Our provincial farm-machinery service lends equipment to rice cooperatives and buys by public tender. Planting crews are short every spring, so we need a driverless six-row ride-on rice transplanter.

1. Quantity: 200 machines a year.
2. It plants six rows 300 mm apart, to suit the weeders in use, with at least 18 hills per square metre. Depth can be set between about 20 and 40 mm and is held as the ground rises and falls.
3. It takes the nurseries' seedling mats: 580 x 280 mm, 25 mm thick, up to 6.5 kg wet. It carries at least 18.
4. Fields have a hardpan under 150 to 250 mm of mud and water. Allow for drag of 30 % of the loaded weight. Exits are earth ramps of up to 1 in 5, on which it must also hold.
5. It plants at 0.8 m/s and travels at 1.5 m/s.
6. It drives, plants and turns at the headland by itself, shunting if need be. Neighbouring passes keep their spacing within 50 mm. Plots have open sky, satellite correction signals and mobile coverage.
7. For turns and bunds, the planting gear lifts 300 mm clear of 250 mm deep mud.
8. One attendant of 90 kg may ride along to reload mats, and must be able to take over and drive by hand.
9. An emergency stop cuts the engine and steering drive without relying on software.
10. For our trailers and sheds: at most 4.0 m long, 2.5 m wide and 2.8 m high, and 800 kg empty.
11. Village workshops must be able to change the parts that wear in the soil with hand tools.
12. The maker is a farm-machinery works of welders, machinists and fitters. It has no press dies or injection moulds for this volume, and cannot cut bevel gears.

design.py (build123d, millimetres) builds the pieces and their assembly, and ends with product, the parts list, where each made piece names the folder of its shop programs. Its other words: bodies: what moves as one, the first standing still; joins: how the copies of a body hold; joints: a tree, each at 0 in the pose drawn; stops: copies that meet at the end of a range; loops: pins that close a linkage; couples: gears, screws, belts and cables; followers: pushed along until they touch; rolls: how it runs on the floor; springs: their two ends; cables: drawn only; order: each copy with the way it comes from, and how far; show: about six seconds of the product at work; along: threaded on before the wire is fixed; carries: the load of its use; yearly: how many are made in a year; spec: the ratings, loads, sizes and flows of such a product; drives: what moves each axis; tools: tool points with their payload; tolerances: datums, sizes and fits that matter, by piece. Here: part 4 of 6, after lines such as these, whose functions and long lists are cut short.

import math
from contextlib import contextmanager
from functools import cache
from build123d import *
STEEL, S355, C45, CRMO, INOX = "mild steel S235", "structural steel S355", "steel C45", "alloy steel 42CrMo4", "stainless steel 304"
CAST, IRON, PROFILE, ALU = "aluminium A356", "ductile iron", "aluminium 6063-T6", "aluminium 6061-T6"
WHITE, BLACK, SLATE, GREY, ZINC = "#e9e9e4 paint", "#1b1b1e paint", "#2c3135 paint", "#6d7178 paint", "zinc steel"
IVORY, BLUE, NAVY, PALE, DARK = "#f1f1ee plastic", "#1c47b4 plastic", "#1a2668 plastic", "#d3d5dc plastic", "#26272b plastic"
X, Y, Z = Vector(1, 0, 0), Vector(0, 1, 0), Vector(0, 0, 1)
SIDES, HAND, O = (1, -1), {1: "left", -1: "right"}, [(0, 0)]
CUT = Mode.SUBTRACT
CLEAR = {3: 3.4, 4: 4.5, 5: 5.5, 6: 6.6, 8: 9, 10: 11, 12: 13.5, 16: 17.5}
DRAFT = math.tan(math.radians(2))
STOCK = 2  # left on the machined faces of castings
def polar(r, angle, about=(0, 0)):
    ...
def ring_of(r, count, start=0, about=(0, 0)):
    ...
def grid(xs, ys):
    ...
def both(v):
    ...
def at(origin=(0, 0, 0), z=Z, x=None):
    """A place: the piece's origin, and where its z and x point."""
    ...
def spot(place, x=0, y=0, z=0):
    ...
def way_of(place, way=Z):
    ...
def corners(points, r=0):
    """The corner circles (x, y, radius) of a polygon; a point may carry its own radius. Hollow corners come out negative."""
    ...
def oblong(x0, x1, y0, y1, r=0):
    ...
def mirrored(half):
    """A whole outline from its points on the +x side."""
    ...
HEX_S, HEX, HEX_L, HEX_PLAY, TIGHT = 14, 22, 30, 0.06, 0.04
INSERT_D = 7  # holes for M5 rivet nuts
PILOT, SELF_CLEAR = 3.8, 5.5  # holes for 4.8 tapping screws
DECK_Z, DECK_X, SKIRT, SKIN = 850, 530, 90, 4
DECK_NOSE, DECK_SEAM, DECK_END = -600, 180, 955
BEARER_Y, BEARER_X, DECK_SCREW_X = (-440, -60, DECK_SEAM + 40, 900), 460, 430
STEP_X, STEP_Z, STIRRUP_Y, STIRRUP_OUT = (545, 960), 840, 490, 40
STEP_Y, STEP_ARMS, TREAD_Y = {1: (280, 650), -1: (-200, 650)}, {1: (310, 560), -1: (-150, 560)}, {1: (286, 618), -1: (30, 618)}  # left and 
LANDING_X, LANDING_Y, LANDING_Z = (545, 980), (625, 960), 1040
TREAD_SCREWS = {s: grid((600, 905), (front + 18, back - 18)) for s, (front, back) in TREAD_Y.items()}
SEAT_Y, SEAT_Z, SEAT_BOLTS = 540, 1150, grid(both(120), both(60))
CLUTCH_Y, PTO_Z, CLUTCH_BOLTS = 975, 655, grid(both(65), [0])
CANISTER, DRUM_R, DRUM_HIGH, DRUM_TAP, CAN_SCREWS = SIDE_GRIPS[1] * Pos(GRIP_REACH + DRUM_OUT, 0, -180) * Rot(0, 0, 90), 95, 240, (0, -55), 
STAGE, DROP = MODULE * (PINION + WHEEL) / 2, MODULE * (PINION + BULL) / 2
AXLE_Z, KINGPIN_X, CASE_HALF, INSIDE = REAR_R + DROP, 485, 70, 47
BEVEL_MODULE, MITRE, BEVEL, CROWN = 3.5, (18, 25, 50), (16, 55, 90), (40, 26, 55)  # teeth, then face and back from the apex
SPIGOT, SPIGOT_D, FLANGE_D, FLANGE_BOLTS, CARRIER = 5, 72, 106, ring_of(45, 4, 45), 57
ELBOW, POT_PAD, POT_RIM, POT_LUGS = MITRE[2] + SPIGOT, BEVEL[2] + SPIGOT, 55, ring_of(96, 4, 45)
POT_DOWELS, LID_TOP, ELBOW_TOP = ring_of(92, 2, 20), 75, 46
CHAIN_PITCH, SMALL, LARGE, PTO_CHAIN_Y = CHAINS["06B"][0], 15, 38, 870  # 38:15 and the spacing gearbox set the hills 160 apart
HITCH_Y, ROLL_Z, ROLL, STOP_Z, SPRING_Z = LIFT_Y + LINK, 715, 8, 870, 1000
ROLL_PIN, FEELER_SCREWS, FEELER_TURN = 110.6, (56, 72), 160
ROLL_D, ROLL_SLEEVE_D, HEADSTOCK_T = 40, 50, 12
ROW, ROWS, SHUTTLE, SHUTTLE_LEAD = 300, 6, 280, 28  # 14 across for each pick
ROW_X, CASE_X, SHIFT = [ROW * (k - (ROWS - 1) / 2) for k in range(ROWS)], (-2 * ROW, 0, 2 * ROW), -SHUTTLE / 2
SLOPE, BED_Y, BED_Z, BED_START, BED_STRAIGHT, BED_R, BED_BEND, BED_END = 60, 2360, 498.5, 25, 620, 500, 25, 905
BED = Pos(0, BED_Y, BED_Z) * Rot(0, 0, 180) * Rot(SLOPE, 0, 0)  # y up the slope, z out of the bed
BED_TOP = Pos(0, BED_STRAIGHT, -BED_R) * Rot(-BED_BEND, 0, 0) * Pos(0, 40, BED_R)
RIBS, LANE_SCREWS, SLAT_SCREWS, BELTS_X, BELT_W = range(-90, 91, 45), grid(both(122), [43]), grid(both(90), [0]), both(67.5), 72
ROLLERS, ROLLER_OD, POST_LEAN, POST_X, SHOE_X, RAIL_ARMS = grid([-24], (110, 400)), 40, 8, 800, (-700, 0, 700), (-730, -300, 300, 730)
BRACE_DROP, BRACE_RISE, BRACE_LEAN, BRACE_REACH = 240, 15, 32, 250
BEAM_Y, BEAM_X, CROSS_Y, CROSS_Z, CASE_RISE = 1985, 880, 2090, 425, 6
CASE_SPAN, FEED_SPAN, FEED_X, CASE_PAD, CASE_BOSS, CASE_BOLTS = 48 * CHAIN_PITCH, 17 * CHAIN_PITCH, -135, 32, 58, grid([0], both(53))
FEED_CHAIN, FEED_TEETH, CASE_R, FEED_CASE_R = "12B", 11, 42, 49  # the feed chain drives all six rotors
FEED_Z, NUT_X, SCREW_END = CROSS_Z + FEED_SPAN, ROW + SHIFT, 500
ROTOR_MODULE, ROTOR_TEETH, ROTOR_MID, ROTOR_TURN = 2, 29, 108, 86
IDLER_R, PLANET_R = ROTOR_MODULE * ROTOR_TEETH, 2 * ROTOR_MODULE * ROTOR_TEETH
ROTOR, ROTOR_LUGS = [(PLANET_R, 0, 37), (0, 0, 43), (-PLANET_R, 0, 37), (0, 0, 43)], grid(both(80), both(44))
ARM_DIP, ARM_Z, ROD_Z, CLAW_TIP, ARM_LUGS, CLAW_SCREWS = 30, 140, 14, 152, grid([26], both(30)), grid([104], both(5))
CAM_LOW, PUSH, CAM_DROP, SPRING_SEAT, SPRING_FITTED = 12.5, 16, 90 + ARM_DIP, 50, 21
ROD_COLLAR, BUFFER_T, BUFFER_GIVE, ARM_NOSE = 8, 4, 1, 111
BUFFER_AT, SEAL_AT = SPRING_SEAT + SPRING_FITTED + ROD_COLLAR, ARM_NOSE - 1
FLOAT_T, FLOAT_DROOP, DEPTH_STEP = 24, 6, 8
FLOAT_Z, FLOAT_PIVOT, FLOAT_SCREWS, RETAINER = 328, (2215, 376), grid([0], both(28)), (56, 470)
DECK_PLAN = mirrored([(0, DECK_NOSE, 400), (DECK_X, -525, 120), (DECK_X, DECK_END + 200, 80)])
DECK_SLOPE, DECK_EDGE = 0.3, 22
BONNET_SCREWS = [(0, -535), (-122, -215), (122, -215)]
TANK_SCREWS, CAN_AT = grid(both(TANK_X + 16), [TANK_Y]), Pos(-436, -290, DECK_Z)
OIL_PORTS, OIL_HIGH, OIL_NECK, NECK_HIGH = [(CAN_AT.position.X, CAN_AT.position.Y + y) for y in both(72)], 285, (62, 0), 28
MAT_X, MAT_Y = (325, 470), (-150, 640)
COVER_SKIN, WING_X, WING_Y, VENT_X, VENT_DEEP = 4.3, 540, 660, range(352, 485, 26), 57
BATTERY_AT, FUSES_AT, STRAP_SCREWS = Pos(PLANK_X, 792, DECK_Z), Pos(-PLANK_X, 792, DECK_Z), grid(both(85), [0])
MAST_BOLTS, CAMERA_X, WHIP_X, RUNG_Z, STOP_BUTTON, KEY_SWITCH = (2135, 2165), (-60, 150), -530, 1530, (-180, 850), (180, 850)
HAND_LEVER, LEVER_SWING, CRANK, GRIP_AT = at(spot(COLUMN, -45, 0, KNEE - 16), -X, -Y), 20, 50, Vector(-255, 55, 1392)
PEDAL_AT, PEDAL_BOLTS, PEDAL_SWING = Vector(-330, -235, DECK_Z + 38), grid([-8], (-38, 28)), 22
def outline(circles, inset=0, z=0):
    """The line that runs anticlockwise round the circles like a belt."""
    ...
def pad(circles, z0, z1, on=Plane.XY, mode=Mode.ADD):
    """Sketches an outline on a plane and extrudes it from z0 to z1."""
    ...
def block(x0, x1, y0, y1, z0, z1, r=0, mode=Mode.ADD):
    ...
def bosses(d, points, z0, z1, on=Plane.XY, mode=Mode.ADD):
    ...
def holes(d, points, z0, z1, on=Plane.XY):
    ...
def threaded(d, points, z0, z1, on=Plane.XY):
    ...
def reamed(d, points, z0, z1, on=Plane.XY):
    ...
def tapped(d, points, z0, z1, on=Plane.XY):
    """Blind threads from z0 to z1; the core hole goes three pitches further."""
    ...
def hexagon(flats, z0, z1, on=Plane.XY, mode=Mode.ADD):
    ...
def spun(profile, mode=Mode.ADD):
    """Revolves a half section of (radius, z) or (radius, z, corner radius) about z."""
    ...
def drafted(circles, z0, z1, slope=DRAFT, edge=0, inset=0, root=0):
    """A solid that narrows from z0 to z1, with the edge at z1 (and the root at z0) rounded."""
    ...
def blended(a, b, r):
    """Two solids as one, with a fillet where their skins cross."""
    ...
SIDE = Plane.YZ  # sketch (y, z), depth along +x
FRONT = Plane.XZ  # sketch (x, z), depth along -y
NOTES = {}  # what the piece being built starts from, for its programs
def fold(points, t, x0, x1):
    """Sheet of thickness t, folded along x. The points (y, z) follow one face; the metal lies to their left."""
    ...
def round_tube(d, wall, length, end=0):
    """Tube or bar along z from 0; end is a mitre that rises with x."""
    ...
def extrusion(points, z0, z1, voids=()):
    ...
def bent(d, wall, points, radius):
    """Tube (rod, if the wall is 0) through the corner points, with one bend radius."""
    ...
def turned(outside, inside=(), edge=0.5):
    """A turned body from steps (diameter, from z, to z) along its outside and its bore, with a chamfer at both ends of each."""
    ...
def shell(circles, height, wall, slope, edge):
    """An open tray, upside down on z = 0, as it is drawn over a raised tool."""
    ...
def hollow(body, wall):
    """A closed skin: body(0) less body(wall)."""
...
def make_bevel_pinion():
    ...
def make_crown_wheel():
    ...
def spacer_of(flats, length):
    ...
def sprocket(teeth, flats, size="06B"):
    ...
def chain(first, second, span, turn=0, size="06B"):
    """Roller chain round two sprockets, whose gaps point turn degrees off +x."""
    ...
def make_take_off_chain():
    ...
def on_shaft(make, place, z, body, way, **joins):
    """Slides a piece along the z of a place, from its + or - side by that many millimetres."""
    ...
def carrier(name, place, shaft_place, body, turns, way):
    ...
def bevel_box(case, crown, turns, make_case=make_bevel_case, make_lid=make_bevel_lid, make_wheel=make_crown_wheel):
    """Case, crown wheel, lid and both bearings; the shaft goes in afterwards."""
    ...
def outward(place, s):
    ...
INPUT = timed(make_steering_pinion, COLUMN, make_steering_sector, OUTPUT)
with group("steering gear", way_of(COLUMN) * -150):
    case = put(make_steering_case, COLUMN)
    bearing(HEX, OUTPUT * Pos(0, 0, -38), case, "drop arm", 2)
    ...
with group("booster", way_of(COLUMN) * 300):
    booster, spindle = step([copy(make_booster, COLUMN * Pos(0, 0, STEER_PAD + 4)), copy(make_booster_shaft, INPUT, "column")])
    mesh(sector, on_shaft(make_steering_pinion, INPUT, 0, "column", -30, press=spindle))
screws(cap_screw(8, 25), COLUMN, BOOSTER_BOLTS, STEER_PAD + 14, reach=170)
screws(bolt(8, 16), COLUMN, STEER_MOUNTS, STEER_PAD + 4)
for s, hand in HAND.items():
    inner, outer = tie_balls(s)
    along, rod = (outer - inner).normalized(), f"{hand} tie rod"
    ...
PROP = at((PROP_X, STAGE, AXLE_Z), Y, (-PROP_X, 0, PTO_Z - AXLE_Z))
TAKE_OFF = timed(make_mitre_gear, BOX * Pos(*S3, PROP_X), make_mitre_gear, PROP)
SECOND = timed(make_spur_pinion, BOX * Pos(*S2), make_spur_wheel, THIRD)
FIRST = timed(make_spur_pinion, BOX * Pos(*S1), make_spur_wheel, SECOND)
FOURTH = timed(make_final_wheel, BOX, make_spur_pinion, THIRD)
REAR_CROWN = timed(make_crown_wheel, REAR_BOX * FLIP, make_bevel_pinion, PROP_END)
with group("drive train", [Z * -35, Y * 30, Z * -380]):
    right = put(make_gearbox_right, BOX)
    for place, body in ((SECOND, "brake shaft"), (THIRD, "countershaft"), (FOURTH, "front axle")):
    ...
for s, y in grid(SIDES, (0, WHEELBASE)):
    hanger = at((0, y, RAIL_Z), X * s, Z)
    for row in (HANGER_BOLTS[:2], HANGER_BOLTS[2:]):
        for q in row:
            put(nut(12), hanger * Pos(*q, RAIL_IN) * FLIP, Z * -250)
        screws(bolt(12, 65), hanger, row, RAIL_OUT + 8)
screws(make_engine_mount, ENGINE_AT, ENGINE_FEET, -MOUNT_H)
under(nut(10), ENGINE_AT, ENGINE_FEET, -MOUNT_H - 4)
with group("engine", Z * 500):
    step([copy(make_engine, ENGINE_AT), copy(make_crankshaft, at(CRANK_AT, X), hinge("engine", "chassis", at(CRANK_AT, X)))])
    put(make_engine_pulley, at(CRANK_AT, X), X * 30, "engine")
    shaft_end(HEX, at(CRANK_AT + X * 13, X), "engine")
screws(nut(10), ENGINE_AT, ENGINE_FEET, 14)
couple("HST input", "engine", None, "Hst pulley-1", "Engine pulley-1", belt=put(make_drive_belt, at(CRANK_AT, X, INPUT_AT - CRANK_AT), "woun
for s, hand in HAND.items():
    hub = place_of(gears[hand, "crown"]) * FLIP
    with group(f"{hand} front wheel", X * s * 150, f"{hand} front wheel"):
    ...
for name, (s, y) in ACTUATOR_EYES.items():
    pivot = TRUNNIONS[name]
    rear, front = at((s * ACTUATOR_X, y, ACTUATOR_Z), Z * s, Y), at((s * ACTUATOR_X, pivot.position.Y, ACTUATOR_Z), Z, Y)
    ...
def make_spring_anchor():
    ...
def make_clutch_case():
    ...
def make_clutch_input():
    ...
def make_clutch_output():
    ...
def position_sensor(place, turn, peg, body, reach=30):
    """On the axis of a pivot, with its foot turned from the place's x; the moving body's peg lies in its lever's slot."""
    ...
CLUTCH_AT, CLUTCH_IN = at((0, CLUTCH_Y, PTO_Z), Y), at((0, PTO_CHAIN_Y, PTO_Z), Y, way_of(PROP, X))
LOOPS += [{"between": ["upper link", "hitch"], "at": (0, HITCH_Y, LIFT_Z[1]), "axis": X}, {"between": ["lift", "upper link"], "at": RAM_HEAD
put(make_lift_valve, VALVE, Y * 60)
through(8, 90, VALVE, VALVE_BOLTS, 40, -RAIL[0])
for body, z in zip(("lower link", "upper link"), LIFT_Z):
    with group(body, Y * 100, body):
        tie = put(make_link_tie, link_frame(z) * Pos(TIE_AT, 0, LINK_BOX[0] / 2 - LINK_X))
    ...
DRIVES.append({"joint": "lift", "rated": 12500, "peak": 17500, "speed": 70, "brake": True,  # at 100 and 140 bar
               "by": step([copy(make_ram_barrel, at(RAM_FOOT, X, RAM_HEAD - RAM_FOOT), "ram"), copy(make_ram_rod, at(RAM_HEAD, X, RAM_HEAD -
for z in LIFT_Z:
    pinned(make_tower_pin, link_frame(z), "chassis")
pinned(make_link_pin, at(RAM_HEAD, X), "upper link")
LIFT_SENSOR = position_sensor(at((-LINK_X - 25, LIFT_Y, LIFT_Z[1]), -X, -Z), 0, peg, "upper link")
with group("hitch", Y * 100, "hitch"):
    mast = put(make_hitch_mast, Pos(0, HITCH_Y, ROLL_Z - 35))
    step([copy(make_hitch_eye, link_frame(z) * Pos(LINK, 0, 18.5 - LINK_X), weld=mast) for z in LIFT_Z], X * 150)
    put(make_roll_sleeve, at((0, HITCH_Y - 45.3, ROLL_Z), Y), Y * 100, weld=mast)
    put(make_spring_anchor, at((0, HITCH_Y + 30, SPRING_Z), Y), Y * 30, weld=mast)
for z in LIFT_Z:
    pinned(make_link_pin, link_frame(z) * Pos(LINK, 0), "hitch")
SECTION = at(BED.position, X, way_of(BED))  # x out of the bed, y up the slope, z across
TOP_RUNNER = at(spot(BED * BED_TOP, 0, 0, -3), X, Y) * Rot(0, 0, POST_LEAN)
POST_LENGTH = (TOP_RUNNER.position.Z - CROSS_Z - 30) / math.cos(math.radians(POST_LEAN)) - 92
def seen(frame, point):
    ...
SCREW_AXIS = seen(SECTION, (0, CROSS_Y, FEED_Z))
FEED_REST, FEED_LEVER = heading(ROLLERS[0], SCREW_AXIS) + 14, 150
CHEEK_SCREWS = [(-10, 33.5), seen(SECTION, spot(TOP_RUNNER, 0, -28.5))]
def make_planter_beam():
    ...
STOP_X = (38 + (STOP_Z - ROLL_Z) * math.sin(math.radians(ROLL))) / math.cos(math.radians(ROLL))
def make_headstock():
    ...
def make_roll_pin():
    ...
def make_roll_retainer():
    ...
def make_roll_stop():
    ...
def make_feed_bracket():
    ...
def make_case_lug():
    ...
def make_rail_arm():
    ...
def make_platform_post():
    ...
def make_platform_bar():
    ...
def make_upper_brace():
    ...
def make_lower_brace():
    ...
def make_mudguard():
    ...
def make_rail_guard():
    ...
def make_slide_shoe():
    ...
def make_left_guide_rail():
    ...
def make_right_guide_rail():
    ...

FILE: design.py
@made(PROFILE, "aluminium")
def make_lower_runner():
    half = ROW * ROWS / 2
    with BuildPart() as p:
        extrusion([(-3, 27), (-3, 59), (-36, 59), (-36, 56), (-19.9, 56), (-19.9, 30), (-36, 30), (-36, 27)], -half, half, [[(-6, 39), (-6, 49), (-16, 49), (-16, 39)]])
        holes(PILOT, [(u, row + x) for row in ROW_X for x, u in LANE_SCREWS], -7, 0, SIDE)
        threaded(6, grid([-11], (ROW - 42, ROW + 48)), -60, -45, FRONT)
        for s in SIDES:
            holes(PILOT, CHEEK_SCREWS[:1], s * half, s * (half - 20))
    return p.part


@made(PROFILE, "aluminium")
def make_upper_runner():
    half, lean = ROW * ROWS / 2, SLOPE - BED_BEND + POST_LEAN
    rise = 16 * math.tan(math.radians(lean))
    with BuildPart() as p:
        extrusion([(16, -rise), (-16, rise), (-16, -55), (-13, -55), (-13, -35), (13, -35), (13, -55), (16, -55)], -half, half, [[(-13, 8), (13, -16), (13, -23), (-13, -23)]])
        holes(PILOT, [(row + x, 0) for row in ROW_X for x, _ in SLAT_SCREWS], 0, -5, Plane(at(z=polar(1, 90 - lean), x=Z)))
        for s in SIDES:
            holes(PILOT, [(0, -28.5)], s * half, s * (half - 20))
    return p.part


def lane_body(inset, floor):
    """All that lies under the lane's skin, down to the floor."""
    lean = 0.41 * inset
    ribs = [(x + dx, z - inset, 6 - inset if z else 3 + inset) for x in RIBS[::-1] for dx, z in ((9 - lean, 0), (5 - lean, 4), (lean - 5, 4), (lean - 9, 0))]
    wall = [(ROW / 2 + 2 * inset, floor), (ROW / 2 + 2 * inset, 32 - inset), (143 + 0.86 * inset, 32 - inset, 6 - inset), (138 + 0.86 * inset, -inset, 3 + inset)]
    face = FRONT * Face(outline(corners(wall + ribs + [(-x, *rest) for x, *rest in wall[::-1]])))
    curve = Solid.revolve(Pos(0, BED_STRAIGHT) * face, BED_BEND, Axis((0, BED_STRAIGHT, -BED_R), -X))
    return Solid.extrude(face, Y * BED_STRAIGHT).fuse(curve, BED_TOP * Solid.extrude(Pos(0, -40) * face, Y * 200))


@made("ASA", "#d9cdb8 plastic")
def make_platform_lane():
    with BuildPart() as p:
        add(lane_body(0, -20))
        add(lane_body(3, -200), mode=CUT)
        block(0.2 - ROW / 2, ROW / 2 - 0.2, BED_START, BED_END, -300, 50, mode=Mode.INTERSECT)
        NOTES.update(room=lane_body(3, -200), wall=3)
        holes(SELF_CLEAR, LANE_SCREWS, -3, 0)
        holes(SELF_CLEAR, SLAT_SCREWS, 0, 5, Plane(BED_TOP))
        for x in BELTS_X:
            window(oblong(x - BELT_W / 2 - 1, x + BELT_W / 2 + 1, -ROLLERS[1][1] - 28, 28 - ROLLERS[0][1], 7), -4, 3, Plane(FLIP))
    return p.part


SLATS = Pos(0, 30, 0) * Rot(14, 0, 0)


@made("PP", NAVY)
def make_slatted_extension():
    with BuildPart() as p:
        fold([(-18, 0), (30, 0), tuple(spot(SLATS, 0, 245))[1:]], 6, -135, 135)
        holes(SELF_CLEAR, SLAT_SCREWS, 0, 6)
        with BuildSketch(Plane(SLATS)):
            with Locations(*grid(range(-111, 112, 37), (68, 184))):
                RectangleRounded(25, 104, 5)
        extrude(amount=6, mode=CUT)
    return p.part


@made("aluminium 5052-H32", "#aeb3bb paint")
def make_platform_cheek():
    def top(v, w):
        return seen(SECTION, spot(BED * BED_TOP, 0, v, w))
    knee = BED_STRAIGHT + (BED_R + 40) * math.tan(math.radians(BED_BEND / 2)), BED_STRAIGHT + (BED_R - 37) * math.tan(math.radians(BED_BEND / 2))
    with BuildPart() as p:
        pad(corners([(-37, BED_START, 3), (40, BED_START, 15), (40, knee[0], BED_R), (*top(55, 40), 35), (*top(55, -37), 20), (-37, knee[1], BED_R - 37)]), 0, 4)
        pad([(*RETAINER, 12), (10, RETAINER[1], 35)], 0, 4)
        holes(CLEAR[6], [RETAINER], 0, 4)
        holes(SELF_CLEAR, CHEEK_SCREWS, 0, 4)
        holes(14.3, ROLLERS, 0, 4)
    return p.part


@made(STEEL, GREY)
def make_retainer_bar():
    with BuildPart() as p:
        round_tube(14, 0, ROW * ROWS)
        tapped(6, O, 0, 15)
        tapped(6, O, ROW * ROWS, ROW * ROWS - 15)
    return p.part


@made(STEEL, GREY)
def make_mat_retainer():
    with BuildPart() as p:
        bent(6, 0, [(-75, -410, 0), (-75, 60, 0), (75, 60, 0), (75, -410, 0)], 25)
    return p.part


@made(PROFILE, "aluminium")
def make_feed_roller():
    with BuildPart() as p:
        round_tube(ROLLER_OD, 2, ROW * ROWS - 7)
    return p.part


@made("acetal (POM)", DARK)
def make_roller_journal():
    with BuildPart() as p:
        turned([(ROLLER_OD - 4 + 0.08, -25, 0), (ROLLER_OD, 0, 3), (14, 3, 11)])
    return p.part


@bought("endless studded feed belt 72 x 706", "black rubber", 220, "rubber", flexible=True)
def make_feed_belt():
    wheels = [(*q, ROLLER_OD / 2) for q in ROLLERS]
    with BuildPart() as p:
        extrude(Face(outline(wheels, -3.5), [outline(wheels)]), amount=BELT_W / 2, both=True)
        with BuildSketch(SIDE.offset(-1)):
            with Locations(*grid(range(130, 390, 36), both(18))):
                Rectangle(5, 14)
        extrude(amount=6)
    return p.part


RATCHET = "one-way roller clutch, clamp hub 40, with 150 lever and striker pin"


@bought(RATCHET, "steel", 32)
def make_feed_hub():
    with BuildPart() as p:
        turned([(47, -7, -5), (44, -5, 5), (47, 5, 7)], [(ROLLER_OD, -7, 7)])
        block(0, 25, -0.75, 0.75, -7, 7, mode=CUT)
    return p.part


@bought(RATCHET, ZINC, 200)
def make_feed_lever():
    with BuildPart() as p:
        bosses(50, O, -4.9, 4.9)
        pad([(0, 0, 25), (FEED_LEVER, 0, 9)], -2, 2)
        bosses(10, [(FEED_LEVER, 0)], -40, 40)
        holes(44.1, O, -7, 7)
    return p.part


SHUTTLE_SCREW = "self-reversing lead screw 26 x 28, stroke 280, with follower nut, feed cams and end bearing"


@bought(SHUTTLE_SCREW, "steel", 1800)
def make_shuttle_screw():
    with BuildPart() as p:
        turned([(33, LID_TOP + 6, NUT_X - 33), (26, NUT_X - 33, SCREW_END - 22), (20, SCREW_END - 22, SCREW_END - 2)])
        for z in (NUT_X - 33, NUT_X + SHUTTLE + 27):
            pad([(0, 0, 18), (52, 0, 6)], z, z + 6)
        hexagon(HEX - TIGHT, LID_TOP, LID_TOP + 35, mode=CUT)
        groove = Solid.make_cylinder(20, 4, Plane.XY.offset(-2))
        for lean in both(28):  # the crossing grooves
            turn = Rot(0, lean, 0) * groove - Solid.make_cylinder(10.5 + lean / 100, 40, Plane.XY.offset(-20))
            add([Pos(0, 0, NUT_X + k * SHUTTLE_LEAD) * Rot(0, 0, 45) * turn for k in range(SHUTTLE // SHUTTLE_LEAD + 1)], mode=CUT)
    return p.part


NUT_BOLTS = ring_of(27, 2, 30)


@bought(SHUTTLE_SCREW, "brass", 280, "bronze", threads=threads(6, NUT_BOLTS, -8, 0))
def make_shuttle_nut():
    with BuildPart() as p:
        bosses(38, O, -30, 8)
        pad([(*NUT_BOLTS[0], 7), (0, 0, 21), (*NUT_BOLTS[1], 7), (0, 0, 21)], -8, 0)
        holes(26.1, O, -30, 8)
        holes(6, NUT_BOLTS, -8, 0)
    return p.part


@bought(SHUTTLE_SCREW, GREY, 260, "aluminium", threads=threads(8, FLANGE_BOLTS, -10, 0))
def make_shuttle_bearing():
    with BuildPart() as p:
        block(-42, 42, -42, 42, -10, 0, 10)
        bosses(50, O, -21.9, 0)
        holes(20.06, O, -22, 0)
        holes(8, FLANGE_BOLTS, -10, 0)
    return p.part


@made(STEEL, ZINC)
def make_shuttle_bracket():
    rest = polar(FEED_LEVER, FEED_REST, ROLLERS[0])  # the feed lever's pin lies on this edge
    with BuildPart() as p:
        pad([(*SCREW_AXIS, 36), (-195, 152, 22), (-75, 64, 0), (-6, 64, 0), (-6, 76, 0), (-36, 81, -5), (*polar(6, 58, rest), -11)], 0, 5)
        pad([(*SCREW_AXIS, 19.2), (*polar(60, 120, SCREW_AXIS), 19.2)], 0, 5, mode=CUT)
        holes(CLEAR[6], ring_of(27, 2, 30, SCREW_AXIS), 0, 5)
    return p.part


@made(STEEL, ZINC)
def make_shuttle_foot():
    with BuildPart() as p:
        block(-55, 61, -34, -4, 0, 5, 3)
        holes(CLEAR[6], grid((-42, 48), [-11]), 0, 5)
    return p.part


def case_lugs(span, near, far):
    return [(-near - 6, 0), (span + far + 6, 0), *[(x, s * (near + 6 + (far - near) * x / span)) for x in (75, 330)[:1 + (span > 400)] for s in SIDES]]


def chain_half(span, near, far, far_post, pads):
    """Either half: turned over about its length it is the other one."""
    tub([(0, 0, near), (span, 0, far)], 25, 5, case_lugs(span, near, far), 8, 10, [(0, 0, 32, 13), (span, 0, far_post, 13)], pads, [(CASE_BOLTS, 13, CASE_PAD + STOCK)])
    seat(HEX, O, 12, 27, 10)
    holes(CLEAR[10], CASE_BOLTS, 0, CASE_PAD + STOCK)
    holes(CLEAR[6], case_lugs(span, near, far), 0, 10)


@made(CAST, "#3a3a3e paint")
def make_chain_case():
    with BuildPart() as p:
        chain_half(CASE_SPAN, CASE_R, 35, 23, [([(CASE_SPAN, 0, 25)], CASE_BOSS), ([(0, 0, 34)], CASE_PAD)])
        faced(CASE_PAD, area=(-60, 60, -80, 80))
        seat(HEX_S, [(CASE_SPAN, 0)], 12, 23, 10)
        reamed(30, [(CASE_SPAN, 0)], 30, CASE_BOSS)
        threaded(8, [(0, 46)], CASE_SPAN + 10, CASE_SPAN + 30, SIDE)
    return p.part


@made(CAST, "#3a3a3e paint")
def make_feed_case():
    with BuildPart() as p:
        chain_half(FEED_SPAN, FEED_CASE_R, FEED_CASE_R, 32, [([(x, 0, 34)], CASE_PAD) for x in (0, FEED_SPAN)])
        seat(HEX, [(FEED_SPAN, 0)], 12, 27, 10)
    return p.part


@bought("roller chain 06B-1, 111 pitches, with an offset link", "blackened steel", 420)
def make_planting_chain():
    with BuildPart() as p:
        chain(SMALL, SMALL, CASE_SPAN, ROTOR_TURN - CASE_RISE)
    return p.part


@bought("roller chain 12B-1, 28 pitches", "blackened steel", 620)
def make_feed_chain():
    with BuildPart() as p:
        chain(FEED_TEETH, FEED_TEETH, FEED_SPAN, ROTOR_TURN - 90, FEED_CHAIN)
    return p.part


@made(CRMO, "blackened steel")
def make_planter_shaft():
    with BuildPart() as p:
        shaft(HEX, CASE_X[0] - 42, CASE_X[2] + 42)
    return p.part


@made(CRMO, "blackened steel")
def make_feed_shaft():
    with BuildPart() as p:
        shaft(HEX, FEED_X - 27, LID_TOP + 34, [-1])
    return p.part


@made(CRMO, "blackened steel")
def make_input_shaft():
    with BuildPart() as p:
        shaft(HEX, BEVEL[1], BEVEL[2] + CARRIER + 34, [-1])
    return p.part


@made(CRMO, "blackened steel")
def make_rotor_shaft():
    with BuildPart() as p:
        shaft(HEX_S, -ROTOR_MID - 22.5, ROTOR_MID + 22.5, SIDES)
    return p.part


@made(CRMO, "blackened steel")
def make_arm_shaft():
    with BuildPart() as p:
        shaft(HEX_S, ROTOR_MID - 17, ARM_Z + 30)
    return p.part


@made(CAST, "#77736e paint")
def make_rotor_case():
    with BuildPart() as p:
        tub(ROTOR, -21, 4, ROTOR_LUGS, 7, 10, [(0, 0, 28, -12), *[(x, 0, 11, -6.5) for x in both(IDLER_R)], *[(x, 0, 22, -7) for x in both(PLANET_R)]], [([(PLANET_R, 0, 23), (0, 0, 29), (-PLANET_R, 0, 23), (0, 0, 29)], -23)])
        seat(HEX_S, grid(both(PLANET_R), [0]), -6, -17)
        reamed(47, O, -23, -16)
        holes(40, O, -16, -10)
        reamed(10, grid(both(IDLER_R), [0]), 0, -23)
        threaded(5, ROTOR_LUGS, 0, -10)
    return p.part


@made(CAST, "#77736e paint")
def make_rotor_cover():
    with BuildPart() as p:
        tub(ROTOR, 21, 4, ROTOR_LUGS, 7, 10, [(0, 0, 17, 7), *[(x, 0, 11, 6.5) for x in both(IDLER_R)], *[(x, 0, 22, 7) for x in both(PLANET_R)]], [([(x, 0, 20)], 28) for x in (0, *both(PLANET_R))])
        seat(HEX_S, grid(both(PLANET_R), [0]), 6, 17, 1)
        reamed(24, grid(both(PLANET_R), [0]), 17, 28)
        reamed(10, grid(both(IDLER_R), [0]), 0, 23)
        holes(21, O, 0, 8)
        holes(21, O, 23, 28)
        hex_bore(HEX_S, 8, 23)
        holes(CLEAR[5], ROTOR_LUGS, 0, 10)
    return p.part


ROTOR_TIP = tip_d(ROTOR_MODULE, ROTOR_TEETH)


@toothed(ROTOR_MODULE, ROTOR_TEETH)
@made(CRMO, "steel")
def make_sun_gear():
    with BuildPart() as p:
        turned([(29.98, 30 - ROTOR_MID, -5), (ROTOR_TIP, -5, 5)], [(21, 30 - ROTOR_MID, 5)])
        cut_teeth(ROTOR_MODULE, ROTOR_TEETH, -5, 5)
    return p.part


@toothed(ROTOR_MODULE, ROTOR_TEETH)
@made(CRMO, "steel")
def make_idler_gear():
    with BuildPart() as p:
        turned([(ROTOR_TIP, -5.5, 5.5)], [(10.1, -5.5, 5.5)], 0)
        cut_teeth(ROTOR_MODULE, ROTOR_TEETH, -5.5, 5.5)
    return p.part


@toothed(ROTOR_MODULE, ROTOR_TEETH)
@made(CRMO, "steel")
def make_planet_gear():
    with BuildPart() as p:
        spur(ROTOR_MODULE, ROTOR_TEETH, [(21, -6, -5), (ROTOR_TIP, -5, 5), (21, 5, 6)], -5, 5, HEX_S - HEX_PLAY - TIGHT)
    return p.part


def cam(hand):
    """It draws the pusher back in less than half a turn, holds it there, and lets it go at the bottom."""
    high = CAM_LOW + BUFFER_GIVE + PUSH

    def after(r, angle):
        return polar(r, hand * (CAM_DROP - angle))
    drop, top, low, foot = after(high, 0), after(high, 172), after(CAM_LOW, 32), after(CAM_LOW, 15)
    turned([(24 + TIGHT, ROTOR_MID + 19, ARM_Z + 1), (2 * high, ARM_Z + 1, ARM_Z + 8)], [(17, ROTOR_MID + 19, ARM_Z + 8)], 0)
    with BuildSketch(Plane.XY.offset(ARM_Z + 1)) as relief:
        with BuildLine():
            ThreePointArc(top, after(21, 107), low)
            ThreePointArc(low, after(CAM_LOW, 22), foot)
            flank = RadiusArc(foot, after(CAM_LOW + 3.8, 0), hand * 4.4)
            Polyline(flank @ 1, drop, *[after(45, a) for a in (0, 52, 112, 172)], top)
        make_face()
    extrude(relief.sketch, amount=7, dir=Z, mode=CUT)
    NOTES.update(contour=(ARM_Z + 1, ARM_Z + 8))


@made(CRMO, "steel")
def make_left_cam():
    with BuildPart() as p:
        cam(1)
    return p.part


@made(CRMO, "steel")
def make_right_cam():
    with BuildPart() as p:
        cam(-1)
    return p.part


def claw_seat(s):
    """On either flank of the arm's nose, so that one casting serves both hands."""
    return at((0, s * (13 - (ROD_Z + STOCK) * DRAFT), ROD_Z), (0, s, DRAFT))


ARM_PLAN = [(0, 0, 36), (-24, 0, 21), (0, 0, 36), (52, -31, -18), (ARM_NOSE, -8, 5), (ARM_NOSE, 8, 5), (52, 31, -18)]


@made(CAST, "#2a47a0 paint")
def make_planting_arm():
    whole = drafted(ARM_PLAN, -STOCK, 25, edge=2).fuse(drafted([(0, 0, 14)], 22, 30 + STOCK), *[drafted([(*q, 6.5)], -STOCK, 13) for q in ARM_LUGS]).clean()
    chambers = [(0, 0, 32), (-24, 0, 17), (0, 0, 32), (32, 0, 11)], oblong(SPRING_SEAT - 1.24, BUFFER_AT + BUFFER_T + PUSH + 1.24, -8.5, 8.5, 2)
    foot = drafted(ARM_PLAN, -STOCK, -STOCK - 15, inset=2.5)
    with BuildPart() as p:
        casting(whole, foot.fuse(*[drafted(plan, -STOCK - 14, 21) for plan in chambers]), foot, -STOCK, 1)
        faced(0, Plane(FLIP))
        faced(30)
        hex_bore(HEX_S - HEX_PLAY - TIGHT, 21, 30)
        holes(CLEAR[3], ARM_LUGS, 0, 13)
        faced(SEAL_AT + 4, SIDE)
        reamed(6.1, [(0, ROD_Z)], 36, SEAL_AT, SIDE)
        holes(12, [(0, ROD_Z)], SEAL_AT, SEAL_AT + 4, SIDE)
        for s in SIDES:
            tapped(4, CLAW_SCREWS, 0, -6.3, Plane(claw_seat(s)))
    return p.part


@made(STEEL, ZINC)
def make_arm_lid():
    with BuildPart() as p:
        pad(ARM_PLAN, 0, 3)
        bosses(13, ARM_LUGS, 0, 3)
        holes(24.6, O, 0, 3)
        NOTES.update(blank=p.part)
        threaded(3, ARM_LUGS, 0, 3)
    return p.part


FOLLOWER = (-CAM_LOW - BUFFER_GIVE - PUSH - 2.5, 0)


@made(ALU, "aluminium", threads=threads(6, [(0, 5)], 23, 9, SIDE))
def make_pusher_fork():
    with BuildPart() as p:
        pad([(FOLLOWER[0], 0, 7), (-PUSH, 0, 14), (0, 0, 14), (23, -6, 0), (23, 6, 0), (0, 0, 14), (-PUSH, 0, 14)], 0, 10)
        pad([(-PUSH, 0, 9), (0, 0, 9)], 0, 10, mode=CUT)
        NOTES.update(blank=p.part)
        reamed(5, [FOLLOWER], 0, 10)
        threaded(6, [(0, 5)], 5, 23, SIDE)
    return p.part


@made(INOX, "stainless steel", threads=threads(6, O, 0, 12, male=True))
def make_push_rod():
    with BuildPart() as p:
        round_tube(6, 0, 119)
    return p.part


@made(INOX, "stainless steel")
def make_push_tip():
    with BuildPart() as p:
        block(-7, 7, -9, 9, 0, 2, 2)
    return p.part


@bought("clamp collar 6 x 12 x 8", "steel", 5)
def make_rod_collar():
    with BuildPart() as p:
        round_tube(12, 3, ROD_COLLAR)
    return p.part


@bought("buffer ring 6 x 13 x 4, polyurethane 90 Shore A", "black rubber", 0.5, "polyurethane rubber")
def make_pusher_buffer():
    with BuildPart() as p:
        round_tube(13, 3.5, BUFFER_T)
    return p.part


@bought("rod seal 6 x 12 x 4 with wiper lip, nbr", "black rubber", 0.4, "rubber NBR")
def make_rod_seal():
    with BuildPart() as p:
        spun([(6, 0), (6, 4), (3, 4), (3, 1), (4, 1), (4, 2.5), (5, 2.5), (5, 0)])
    return p.part


@made("spring steel", "steel")
def make_pusher_spring():
    with BuildPart() as p:
        round_tube(11, 1, SPRING_FITTED)
    return p.part


@made("stainless steel 420", "stainless steel")
def make_claw():
    with BuildPart() as p:
        pad(corners([(92, -10, 2), (116, -10), (CLAW_TIP, -7), (CLAW_TIP, -4), (122, -3, 2), (122, 3, 2), (CLAW_TIP, 4), (CLAW_TIP, 7), (116, 10), (92, 10, 2)]), 0, 2)
        holes(CLEAR[4], CLAW_SCREWS, 0, 2)
        NOTES.update(blank=p.part, bevel={"edge": [[CLAW_TIP, -12], [CLAW_TIP, 12]], "z": 0, "angle": 20})
        split(bisect_by=Plane((CLAW_TIP, 0, 0), z_dir=Z.rotate(Axis.Y, 20)), keep=Keep.BOTTOM)
    return p.part


@made("HDPE", "#2c2c31 plastic")
def make_float():
    plan = corners(mirrored([(200, -500, 130), (200, -130, 50), (62, -20, 60), (62, 400, 40)]))
    sheer = corners([(450, 0), (-270, 0, 400), (-560, 90), (-560, 128), (-330, 62, 100), (-290, 60, 40), (-240, FLOAT_T, 40), (450, FLOAT_T)], 5)  # the bow turns up like a ski

    def body(inset):
        wall = outline(plan, inset)
        hull = (Solid.extrude(Pos(0, 0, -10) * Face(wall), Z * 200) & Solid.extrude(SIDE.offset(-250) * Face(outline(sheer, inset)), X * 500)).solid()
        flat = [(e, [Vector((e @ u).X, (e @ u).Y) for u in (0, 0.5)]) for e in hull.edges()]
        return hull.fillet(10 - inset, [e for e, (a, b) in flat if (a - b).length > 0.01 and wall.distance_to(b) < 0.01])

    with BuildPart() as p:
        hollow(body, 3)
        holes(INSERT_D, FLOAT_SCREWS, FLOAT_T - 4, FLOAT_T)
    return p.part


@made(STEEL, ZINC)
def make_float_bracket():
    with BuildPart() as p:
        fold([(-39, 51), (-39, 0), (39, 0), (39, 51)], 2.5, -38, 38)
        holes(SELF_CLEAR, [(y, x) for x, y in FLOAT_SCREWS], 0, 3)
        holes(8.3, [(y, FLOAT_PIVOT[1] - FLOAT_Z - FLOAT_T + k * DEPTH_STEP) for k, y in enumerate((0, 18, -18))], -50, 50, FRONT)
    return p.part


CARDAN = "telescopic cardan shaft, 120 N m, 22 hexagon clamp yokes"
JOINT_AT = Vector(0, CLUTCH_Y + 183, PTO_Z), Vector(0, CROSS_Y - BEVEL[2] - CARRIER - 65, FEED_Z)


def yoke():
    """A fork whose pins lie along x, with its hub toward -z."""
    pad([(0, 0, 11), (-11, -32, 0), (11, -32, 0)], -27, 27, SIDE)
    block(-18, 18, -12, 12, -22, 12, mode=CUT)
    holes(12.1, O, -30, 30, SIDE)
    bosses(33, O, -65, -26)


@bought(CARDAN, BLACK, 300)
def make_cardan_yoke():
    with BuildPart() as p:
        yoke()
        hexagon(HEX, -65, -30, mode=CUT)
    return p.part


@bought(CARDAN, "steel", 110)
def make_cardan_cross():
    with BuildPart() as p:
        for on in (SIDE, FRONT):
            bosses(12, O, -27, 27, on)
            bosses(14, O, -17.95, 17.95, on)
        block(-9, 9, -9, 9, -8, 8, 2)
    return p.part


@bought(CARDAN, BLACK, 1500)
def make_cardan_tube():
    with BuildPart() as p:
        yoke()
        bosses(28, O, -480, -60)
        hexagon(19.1, -480, -70, mode=CUT)
    return p.part


@bought(CARDAN, "steel", 1350)
def make_cardan_slider():
    with BuildPart() as p:
        yoke()
        hexagon(19, -450, -60)
    return p.part


@bought("extension spring 24 x 3, 1.2 N/mm, free length 700 between the hooks", ZINC, 380, "spring steel")
def make_balance_spring():
    with BuildPart() as p:
        spun([(0, 6), (1.5, 6), (1.5, 150), (12, 150), (12, 430), (1.5, 430), (1.5, POST_X - 6), (0, POST_X - 6), (0, 427), (9, 427), (9, 153), (0, 153)])
        bosses(16.2, [(0, 0), (0, POST_X)], -1.5, 1.5, SIDE)
        holes(10, [(0, 0), (0, POST_X)], -2, 2, SIDE)
        for z in (0, POST_X):
            block(-2, 2, -10, 0, z - 5, z + 5, mode=CUT)
    return p.part


def across(x, y, z, turn=0):
    return at((x, y, z), X, Y) * Rot(0, 0, turn)


def chain_drive(name, half, make_chain, case, span, near, far, flats, far_body, teeth=SMALL, links="06B"):
    """Two halves with their bearings, two sprockets and the chain."""
    ends = [(HEX, across(*case.position, ROTOR_TURN), "planting"), (flats, across(*spot(case, span), ROTOR_TURN), far_body)]
    with group(name, way_of(case, X) * 200):
        for s in (-1, 1):
            with group(f"{name} half {s}", X * 40):
                shell_half = put(half, outward(case, s))
                for size, place, body in ends:
                    bearing(size, outward(place, s) * Pos(0, 0, 12), shell_half, body, -1)
            if s < 0:
                wheels = [put(sprocket(teeth, size, links), place, X * 40, body) for size, place, body in ends]
                flow = 1 if flats == HEX else -1  # the feed shaft drives the cross shaft, and that the rotors
                couple(*("planting", far_body)[::flow], None, *wheels[::flow], belt=put(make_chain, case, "wound"))
        screws(cap_screw(6, 30), case, case_lugs(span, near, far), 10)
        under(nut(6), case, case_lugs(span, near, far), -10, reach=25)
    through(10, 90, case if round(case.position.X) in CASE_X[:2] else case * FLIP, CASE_BOLTS, CASE_PAD + 4, -CASE_PAD - 4, reach=110 if flats == HEX else 230)


def planting_arm(name, s, planet, rotor_cover):
    arm = at(spot(planet, z=ARM_Z - ROTOR_MID), X * s, (0, *polar(1, 180 + ARM_DIP)))
    rod, pusher = arm * at((0, 0, ROD_Z), X, Z), f"{name} pusher"
    on_shaft(make_arm_lid, arm, -3, name, 40)
    lobe = on_shaft(make_left_cam if s > 0 else make_right_cam, planet, -ROTOR_MID, None, 50, press=rotor_cover)
    with group(name, X * s * 40, name):
        housing = put(make_planting_arm, arm, press=f"Arm shaft-{len(PLACES.get('Planting arm', ())) + 1}")
        with group(f"{name} fork", X * -s * 30, pusher):
            follower = put(dowel(5, 16), arm * Pos(*FOLLOWER, 2), X * -s * 20, press=put(make_pusher_fork, arm * Pos(0, 0, ROD_Z - 5)))
        spring = put(make_pusher_spring, rod * Pos(0, 0, SPRING_SEAT), X * -s * 30)
        stop = put(make_rod_collar, rod * Pos(0, 0, SPRING_SEAT + SPRING_FITTED), X * -s * 30, pusher)
        buffer = put(make_pusher_buffer, rod * Pos(0, 0, BUFFER_AT), X * -s * 30, pusher)
        on_shaft(make_rod_seal, rod, SEAL_AT, None, 10, press=housing)
        with group(f"{name} rod", way_of(rod) * 110, pusher):
            on_shaft(make_push_tip, rod, 131, None, 10, weld=put(make_push_rod, rod * Pos(0, 0, 12), clamp=stop, press=buffer))
        on_shaft(make_claw, arm * claw_seat(-s), 0, None, 10)
        screws(cap_screw(4, 8), arm * claw_seat(-s), CLAW_SCREWS, 2)
    screws(cap_screw(3, 16), arm, ARM_LUGS, 13, name, 70)
    hinge(pusher, name, rod, (0, PUSH), kind="slide")
    STOPS.append({"joint": pusher, "at": PUSH, "between": [buffer, housing]})
    FOLLOWERS.append({"joint": pusher, "between": [follower, lobe], "toward": 1})
    SPRINGS.append({"copy": spring, "from": [name, spot(rod, z=SPRING_SEAT)], "to": [pusher, spot(rod, z=SPRING_SEAT + SPRING_FITTED)]})


def rotor(number, s, axle, body):
    """Planets are timed by their arms' attitude, the idlers by the planets and the sun by the idlers."""
    mid = outward(axle, s) * Pos(0, 0, ROTOR_MID)
    ends = [mid * Rot(0, 0, a) for a in (0, 180)]
    names = [f"arm {2 * number + k + 1}" for k in (0, 1)]
    planets = [at(spot(end, PLANET_R), X * s, (0, *polar(1, 180 + ARM_DIP))) for end in ends]
    idlers = [timed(make_idler_gear, end * Pos(IDLER_R, 0), make_planet_gear, planet) for end, planet in zip(ends, planets)]
    on_shaft(spacer_of(HEX_S, ROTOR_MID - 15), mid, 23 - ROTOR_MID, body, 130)
    with group(f"rotor {number + 1}", X * s * 130, body):
        case = put(make_rotor_case, mid)
        put(lip_seal(30, 47), mid * Pos(0, 0, -16) * FLIP, X * -s * 15, press=case)
        sun = put(make_sun_gear, timed(make_sun_gear, mid, make_idler_gear, idlers[0]), X * s * 90, "planter")
        for name, planet, idler in zip(names, planets, idlers):
            on_shaft(dowel(10, 40), idler, -21, None, 40, press=case)
            between = put(make_idler_gear, idler, X * s * 40, hinge(f"{name} idler", body, at(idler.position, X)))
            bearing(HEX_S, planet * Pos(0, 0, -17), case, hinge(name, body, at(planet.position, X)))
            with group(f"{name} shaft", X * s * 40, name):
                gear = put(make_planet_gear, planet, X * -s * 30, press=put(make_arm_shaft, planet * Pos(0, 0, -ROTOR_MID)))
            couple(f"{name} idler", body, 1, between, sun)
            couple(name, f"{name} idler", -1, gear, between)
        with group(f"rotor cover {number + 1}", X * s * 70):
            cover = put(make_rotor_cover, mid)
            for name, planet in zip(names, planets):
                bearing(HEX_S, planet * Pos(0, 0, 6), cover, name, -1)
        screws(cap_screw(5, 20), mid, ROTOR_LUGS, 10)
    screws(set_screw(8, 10), at(spot(mid, z=46 - ROTOR_MID), (0, *polar(1, CASE_RISE))), O, 24.99)
    shaft_end(HEX_S, mid * Pos(0, 0, 23), body)
    BODY.append(body)
    for name, end in zip(names, ends):
        planting_arm(name, s, end * Pos(PLANET_R, 0), cover)
    BODY.pop()


FEED_BOX, FEED = at((0, CROSS_Y, FEED_Z), X, Z), across(0, CROSS_Y, FEED_Z, ROTOR_TURN)
PLANTER_IN = timed(make_bevel_pinion, at(FEED.position, -Y), make_crown_wheel, FEED * FLIP)
PLANTING = across(0, CROSS_Y, CROSS_Z, ROTOR_TURN)
hinge("planter", "hitch", at((0, HITCH_Y, ROLL_Z), Y), both(ROLL))
hinge("planting", "planter", PLANTING)
hinge("feed shaft", "planter", FEED)
hinge("planter input", "planter", PLANTER_IN)
hinge("platform", "planter", FEED * Pos(0, 0, NUT_X), (0, SHUTTLE), kind="slide")

line = (JOINT_AT[1] - JOINT_AT[0]).normalized()
pins = line.cross(way_of(PLANTER_IN, X)).normalized()
TAKE_OFF_END = at(JOINT_AT[0], Y, pins.cross(Y))
with group("planting clutch", [Z * -3, X * 130, Z * 2, Y * -150, DOWN]):
    clutch = step([copy(make_clutch_case, CLUTCH_AT), copy(make_clutch_input, CLUTCH_IN, hinge("clutch input", "chassis", CLUTCH_IN)),
                   copy(make_clutch_output, TAKE_OFF_END * Pos(0, 0, CLUTCH_Y - JOINT_AT[0].Y), hinge("take-off", "chassis", CLUTCH_AT))])
    driven = put(sprocket(SMALL, HEX), CLUTCH_IN, Y * -30, "clutch input", press=clutch[1])
screws(bolt(10, 55), Pos(CLUTCH_AT.position), CLUTCH_BOLTS, 100, reach=160)
shaft_end(HEX, CLUTCH_IN * Pos(0, 0, -12) * FLIP, "clutch input")

couple("clutch input", "propeller shaft", None, driven, driver, belt=put(make_take_off_chain, PROP * Pos(0, 0, PTO_CHAIN_Y - STAGE), "wound"))
couple("take-off", "clutch input", 22 / 25, clutch[2], clutch[1], unit=True)

with group("planter", Y * 200, "planter"):
    beam = put(make_planter_beam, across(-BEAM_X, BEAM_Y, CROSS_Z))
    headstock = put(make_headstock, at((0, BEAM_Y - 30, 0), -Y), Y * -50, weld=beam)
    put(make_roll_pin, at((0, BEAM_Y - 30, ROLL_Z), -Y), Y * -50, weld=headstock)
    for x in (-CASE_HALF - 5, LID_TOP, SCREW_END):
        put(make_feed_bracket, across(x, CROSS_Y, FEED_Z), UP, weld=[beam, headstock][:1 + (x < SCREW_END)])
    case_plates = step([copy(make_case_lug, across(x + dx, CROSS_Y, CROSS_Z), weld=beam) for x in (*CASE_X, FEED_X) for dx in (-CASE_PAD - 4, CASE_PAD)], Y * 100)
    step([copy(make_rail_arm, across(x - 5, 0, 0), weld=beam) for x in RAIL_ARMS], UP)
    posts = []
    for s in SIDES:
        STOPS.append({"joint": "planter", "at": -s * ROLL, "between": [put(make_roll_stop, at((s * STOP_X, BEAM_Y - 30 - HEADSTOCK_T, STOP_Z), -Y), Y * -50, weld=headstock), mast]})
        put(make_mudguard, at((s * 690, BEAM_Y - 30, CROSS_Z - 10), -Y) * Rot(POST_LEAN, 0, 0), Y * -50, weld=beam)
        put(make_rail_guard, at((s * (BEAM_X - 30), BEAM_Y + 30, CROSS_Z + 40), Z * s, X * s), Z * 50, weld=beam)
        posts.append(put(make_platform_post, TOP_RUNNER * at((0, -92 - POST_LENGTH, s * POST_X), Y), UP, weld=beam))
    top_bar = put(make_platform_bar, TOP_RUNNER * Pos(0, -77, -POST_X - 30), UP, weld=posts)
    for s, post in zip(SIDES, posts):
        corner = TOP_RUNNER * at((0, -92, s * (POST_X - 15)), X * s, Z * -s)  # x inward along the bar, y up the post
        brace = put(make_upper_brace, corner, way_of(TOP_RUNNER, X) * 60, weld=[post, top_bar])
        head = (BRACE_REACH - 65) * math.tan(math.radians(BRACE_RISE)) - BRACE_DROP - 12.5 / math.cos(math.radians(BRACE_RISE))
        put(make_lower_brace, corner * at((0, head - BRACE_REACH / math.tan(math.radians(BRACE_LEAN)), 0), polar(1, 90 - BRACE_LEAN), X), way_of(TOP_RUNNER, X) * 30, weld=[post, brace])
    hook = spot(TOP_RUNNER, 15, -215)
    for s, post in zip(SIDES, posts):
        put(make_spring_anchor, at((s * POST_X, hook.Y + (hook.Z - SPRING_Z + 4.6) * math.tan(math.radians(POST_LEAN)), SPRING_Z), Y), Y * 30, weld=post)

    with group("feed box", Y * 300):
        crown = bevel_box(FEED_BOX, FEED * FLIP, "feed shaft")
        with group("planter input", Y * -60, "planter input"):
            stub = put(make_input_shaft, PLANTER_IN)
            carrier("input carrier", at(FEED.position, -Y) * Pos(0, 0, BEVEL[2]), PLANTER_IN, "planter", "planter input", Y * -120)
            mesh(crown, on_shaft(make_bevel_pinion, PLANTER_IN, 0, None, -50))
            shaft_end(HEX, PLANTER_IN * Pos(0, 0, BEVEL[1]) * FLIP, None)
        screws(bolt(8, 25), at(FEED.position, -Y), FLANGE_BOLTS, POT_PAD + 10)
    screws(bolt(8, 16), FEED_BOX, FLANGE_BOLTS, LID_TOP + 5)
    under(bolt(8, 16), FEED_BOX, FLANGE_BOLTS, -CASE_HALF - 5)
    chain_drive("feed case", make_feed_case, make_feed_chain, across(FEED_X, CROSS_Y, CROSS_Z, 90), FEED_SPAN, FEED_CASE_R, FEED_CASE_R, HEX, "feed shaft", FEED_TEETH, FEED_CHAIN)
    axles = [across(x, *polar(CASE_SPAN, CASE_RISE, (CROSS_Y, CROSS_Z)), ROTOR_TURN) for x in CASE_X]
    for k, x in enumerate(CASE_X):
        chain_drive(f"chain case {k + 1}", make_chain_case, make_planting_chain, across(x, CROSS_Y, CROSS_Z, CASE_RISE), CASE_SPAN, CASE_R, 35, HEX_S, hinge(f"rotors {k + 1}", "planter", axles[k]))
    bar = put(make_planter_shaft, PLANTING, X * 1400, "planting")
    for s in SIDES:
        on_shaft(collar(HEX), outward(PLANTING, s), CASE_X[2] + 27, "planting", 30, clamp=bar)
    for make in (make_left_guide_rail, make_right_guide_rail):
        put(make, SECTION, way_of(BED, Y) * 60 + way_of(BED) * 200)
    for x in RAIL_ARMS:
        put(make_slide_shoe, SECTION * Pos(-44, 43, x) * Rot(0, 0, -90), way_of(BED) * 80)
        screws(cap_screw(6, 30), BED, [(-x, 43)], -30)
    with group("shuttle bracket", [way_of(BED, Y) * 10, UP], "platform"):
        bracket = put(make_shuttle_bracket, SECTION * Pos(0, 0, NUT_X + 11))
        put(make_shuttle_foot, SECTION * at((0, 59, NUT_X), Y, Z), way_of(SECTION, Y) * -20, weld=bracket)
        screw, follower, _ = step([copy(make_shuttle_screw, FEED, "feed shaft"), copy(make_shuttle_nut, SECTION * Pos(*SCREW_AXIS, NUT_X + 11)), copy(make_shuttle_bearing, FEED_BOX * Pos(0, 0, SCREW_END), "planter")], way_of(SECTION, polar(1, 120)) * 120)
        screws(bolt(6, 12), SECTION * Pos(*SCREW_AXIS), NUT_BOLTS, NUT_X + 16)
    screws(bolt(8, 16), FEED_BOX, FLANGE_BOLTS, SCREW_END + 5)
    put(make_feed_shaft, FEED, X * -300, "feed shaft", press=screw)
    shaft_end(HEX, FEED * Pos(0, 0, FEED_X - 27) * FLIP, "feed shaft")
    couple("platform", "feed shaft", SHUTTLE_LEAD / 360, follower, screw, unit=True)
    for k, axle in enumerate(axles):
        put(make_rotor_shaft, axle, X * 220, f"rotors {k + 1}")
        for s in (-1, 1):
            rotor(2 * k + (s > 0), s, axle, f"rotors {k + 1}")

    for x in SHOE_X:
        put(make_slide_shoe, TOP_RUNNER * Pos(0, -62, x), UP)
        screws(cap_screw(6, 55), TOP_RUNNER * at((0, 0, x), Y), O, -48)
        under(nut(6), TOP_RUNNER * at((0, 0, x), Y), O, -92)
    SLID = Pos(SHIFT, 0, 0)
    put(make_upper_runner, SLID * TOP_RUNNER, way_of(TOP_RUNNER, Y) * 100, "platform")
    with group("platform", [way_of(BED) * 45, Z * 500], "platform"):
        put(make_lower_runner, SLID * SECTION)
        lanes = [Pos(SHIFT + x, 0, 0) * BED for x in ROW_X]
        for lane in lanes:
            on_shaft(make_platform_lane, lane, 0, None, 200)
            screws(tapping_screw(13), lane, LANE_SCREWS)
        axes = [SLID * SECTION * Pos(*q) for q in ROLLERS]
        with group("feed belts", way_of(BED) * -80):
            rollers = [put(make_feed_roller, axes[0] * Pos(0, 0, 3.5 - ROW * ROWS / 2), None, hinge("lower roller", "platform", axes[0]))]
            ratchet = axes[0] * Pos(0, 0, ROW) * Rot(0, 0, FEED_REST)
            lever, _ = step([copy(make_feed_lever, ratchet, hinge("feed lever", "platform", ratchet, (-32, 0))), copy(make_feed_hub, ratchet, "lower roller", clamp=rollers[0])], X * 700)
            belts = step([copy(make_feed_belt, SLID * SECTION * Pos(0, 0, row + x)) for row in ROW_X for x in BELTS_X], "threaded")
            rollers.append(put(make_feed_roller, axes[1] * Pos(0, 0, 3.5 - ROW * ROWS / 2), X * 1900, hinge("upper roller", "platform", axes[1])))
            for axis, roller, body in zip(axes, rollers, ("lower roller", "upper roller")):
                for s in SIDES:
                    on_shaft(make_roller_journal, outward(axis, s), ROW * ROWS / 2 - 3.5, body, 40, press=roller)
        for belt in belts:
            couple("upper roller", "lower roller", None, *rollers[::-1], belt=belt)
        FOLLOWERS.append({"joint": "feed lever", "between": [lever, screw], "toward": 1})
        STOPS.append({"joint": "feed lever", "at": 0, "between": [lever, bracket]})
        for s in SIDES:
            on_shaft(make_platform_cheek, SLID * SECTION, s * (ROW * ROWS / 2 + 2) - 2, None, s * 30)
            (screws if s > 0 else under)(tapping_screw(19), SLID * SECTION, CHEEK_SCREWS[:1], s * (ROW * ROWS / 2 + 4))
        with group("mat retainers", way_of(BED) * 60):
            bar = put(make_retainer_bar, SLID * SECTION * Pos(*RETAINER, -ROW * ROWS / 2))
            step([copy(make_mat_retainer, lane * Pos(0, RETAINER[1], RETAINER[0] - 10), weld=bar) for lane in lanes], way_of(BED) * -30)
        screws(bolt(6, 16), SLID * SECTION, [RETAINER], ROW * ROWS / 2 + 4)
        under(bolt(6, 16), SLID * SECTION, [RETAINER], -ROW * ROWS / 2 - 4)
    for lane in lanes:
        on_shaft(make_slatted_extension, lane * BED_TOP, 4.2, "platform", 50)
        screws(tapping_screw(19), lane * BED_TOP, SLAT_SCREWS, 10.2, "platform")
    for s in SIDES:
        (screws if s > 0 else under)(tapping_screw(19), SLID * SECTION, CHEEK_SCREWS[1:], s * (ROW * ROWS / 2 + 4), "platform")
    screws(bolt(6, 16), SECTION * at((0, 0, NUT_X), Y, Z), grid((-42, 48), [-11]), 64, "platform", [way_of(BED, Y) * 18, way_of(BED) * -45])

    for k, x in enumerate(CASE_X):
        pivot, keel = across(x, *FLOAT_PIVOT), Pos(x, *FLOAT_PIVOT) * Rot(FLOAT_DROOP, 0, 0) * Pos(0, 0, FLOAT_Z - FLOAT_PIVOT[1])
        with group(f"float {k + 1}", DOWN, hinge(f"float {k + 1}", "planter", pivot, (-FLOAT_DROOP - 3, 0), holds_by="load")):  # it hangs on its stop until the mud lifts it level
            hull = put(make_float, keel)
            STOPS.append({"joint": f"float {k + 1}", "at": 0, "between": [hull, case_plates[2 * k]]})
            rivet_nuts(keel * Pos(0, 0, FLOAT_T), FLOAT_SCREWS, hull)
            saddle = put(make_float_bracket, keel * at((0, 0, FLOAT_T), Z, Y), Z * 30)
            if x == 0:
                peg = put(make_peg, keel * at((39, 30, FLOAT_PIVOT[1] - FLOAT_Z), X), X * 30, weld=saddle)
            screws(cap_screw(5, 12), keel, FLOAT_SCREWS, FLOAT_T + 2.5)
        through(8, 90, outward(pivot, 1 if x >= 0 else -1), O, 39, -39, f"float {k + 1}", 230, 230 if x else [X * -30, Y * 130 + Z * 20, X * -200])
        if x == 0:  # the centre float feels the mud; the board works the lift valve until it lies level
            FLOAT_SENSOR = position_sensor(pivot * Pos(0, 0, CASE_PAD + 4), FEELER_TURN, peg, f"float {k + 1}", 200)

hinge("front cross", "take-off", at(JOINT_AT[0], way_of(TAKE_OFF_END, X)), both(35))
hinge("cardan tube", "front cross", at(JOINT_AT[0], pins), both(35))
hinge("cardan slider", "cardan tube", at(JOINT_AT[1], line), both(60), kind="slide")
hinge("rear cross", "cardan slider", at(JOINT_AT[1], pins), both(35))
LOOPS += [{"between": ["rear cross", "planter input"], "at": JOINT_AT[1] + way_of(PLANTER_IN, X) * x, "axis": way_of(PLANTER_IN, X)} for x in both(22)]
step([copy(make_cardan_yoke, TAKE_OFF_END, "take-off", clamp=clutch[2]), copy(make_cardan_cross, at(JOINT_AT[0], pins.cross(way_of(TAKE_OFF_END, X)), pins), "front cross"),
      copy(make_cardan_tube, at(JOINT_AT[0], -line, pins), "cardan tube"), copy(make_cardan_slider, at(JOINT_AT[1], line, pins), "cardan slider"),
      copy(make_cardan_cross, at(JOINT_AT[1], pins.cross(way_of(PLANTER_IN, X)), pins), "rear cross"),
      copy(make_cardan_yoke, at(JOINT_AT[1], -Y, way_of(PLANTER_IN, X)), "planter input", clamp=stub)], Y * 200)
STEPS[0][-2:] = STEPS[0][:-3:-1]  # the cardan shaft goes on first, and the planter's input slides into it
PIN_END = at((0, BEAM_Y - 30 - ROLL_PIN, ROLL_Z), -Y)
put(make_roll_retainer, PIN_END, Y * -20, "planter")
screws(bolt(12, 30), PIN_END, O, 6, "planter")
for s in SIDES:
    eye = at((0, HITCH_Y + 48 + 2 * s, SPRING_Z), X * s, Y * s)
    SPRINGS.append({"copy": put(make_balance_spring, eye, [Z * 16, Y * 28, X * s * 1500]), "from": ["hitch", eye.position], "to": ["planter", spot(eye, z=POST_X)]})


# ================================================================ deck, bonnet, seat and racks
def deck(y0, y1):
    shell(corners(DECK_PLAN), SKIRT, SKIN, DECK_SLOPE, DECK_EDGE)
    block(-600, 600, y0, y1, 0, SKIRT, mode=Mode.INTERSECT)
    holes(SELF_CLEAR, grid(both(DECK_SCREW_X), [y for y in BEARER_Y if y0 < y < y1]), SKIRT - 10, SKIRT)


@made("ASA", PALE)
def make_front_deck():
    with BuildPart() as p:
        deck(DECK_NOSE - 10, DECK_SEAM - 1)
        holes(SELF_CLEAR, [*BONNET_SCREWS, *TANK_SCREWS, *[tuple(spot(CAN_AT, y, x))[:2] for x, y in CAN_SCREWS]], SKIRT - 10, SKIRT)
        window(oblong(-50, 50, -195, -110, 30), SKIRT - SKIN, SKIRT)
        for port in OIL_PORTS:
            window([(*port, 15)], SKIRT - SKIN, SKIRT)
        holes(CLEAR[6], [(PEDAL_AT.X + x, PEDAL_AT.Y + y) for x, y in PEDAL_BOLTS], SKIRT - 10, SKIRT)
        holes(14, [(PEDAL_AT.X, PEDAL_AT.Y + CRANK)], SKIRT - 10, SKIRT)
    return p.part


@made("ASA", PALE)
def make_rear_deck():
    with BuildPart() as p:
        deck(DECK_SEAM + 1, DECK_END)
        holes(SELF_CLEAR, [tuple(spot(place, *q))[:2] for place in (BATTERY_AT, FUSES_AT) for q in STRAP_SCREWS], SKIRT - 10, SKIRT)
        window(oblong(-280, 280, -910, -335, 30), -SKIRT, SKIN - SKIRT, Plane(FLIP))
    return p.part


@made("rubber EPDM", "#2b4fb5 rubber")
def make_floor_mat():
    with BuildPart() as p:
        block(-55, 55, *MAT_Y, 0, 3, 20)
        with BuildSketch():
            with Locations(*grid(both(24), range(MAT_Y[0] + 75, MAT_Y[1], 128))):
                SlotOverall(100, 10, rotation=90)
        extrude(amount=3, mode=CUT)
    return p.part


def step_tread(s, rows):
    front, back = TREAD_Y[s]
    block(-175, 175, front, back, 0, 4, 20)
    holes(SELF_CLEAR, [(x - sum(STEP_X) / 2, y) for x, y in TREAD_SCREWS[s]], 0, 4)
    with BuildSketch() as slots:
        with Locations((0, (front + back) / 2)):
            with GridLocations(40, 134, 8, rows):
                Rectangle(16, 118)
    extrude(slots.sketch, amount=4, mode=CUT)


@made("PP", "#2b4fb5 plastic")
def make_step_tread():
    with BuildPart() as p:
        step_tread(-1, 4)
    return p.part


@made("PP", "#2b4fb5 plastic")
def make_short_tread():
    with BuildPart() as p:
        step_tread(1, 2)
    return p.part


@made("ASA", IVORY)
def make_engine_cover():
    def form(inset):
        tower = drafted(corners(mirrored([(310, 290, 130), (310, DECK_END - 15, 90)])), 0, SEAT_Z - DECK_Z - inset, 0.12, 40 - inset, inset)
        return blended(tower, drafted(oblong(-WING_X, WING_X, WING_Y, DECK_END, 42), 0, LANDING_Z - DECK_Z - inset, 0.12, 14 - inset, inset), 8 + inset)
    with BuildPart() as p:
        add(form(0))
        add(form(COVER_SKIN), mode=CUT)
        split(bisect_by=Plane.XY.offset(0.2))  # it hangs on the seat bridge, clear of the deck
        NOTES.update(room=form(COVER_SKIN), wall=COVER_SKIN)
        holes(CLEAR[8], [(x, SEAT_Y + y) for x, y in SEAT_BOLTS], 280, 310)
        holes(22.5, [STOP_BUTTON, KEY_SWITCH], 280, 310)
        for x in (s * x for s in SIDES for x in VENT_X):
            window([(x, WING_Y + y, 7) for y in (12, 36)], LANDING_Z - DECK_Z - VENT_DEEP, LANDING_Z - DECK_Z)  # the vents run over the top edge
    return p.part
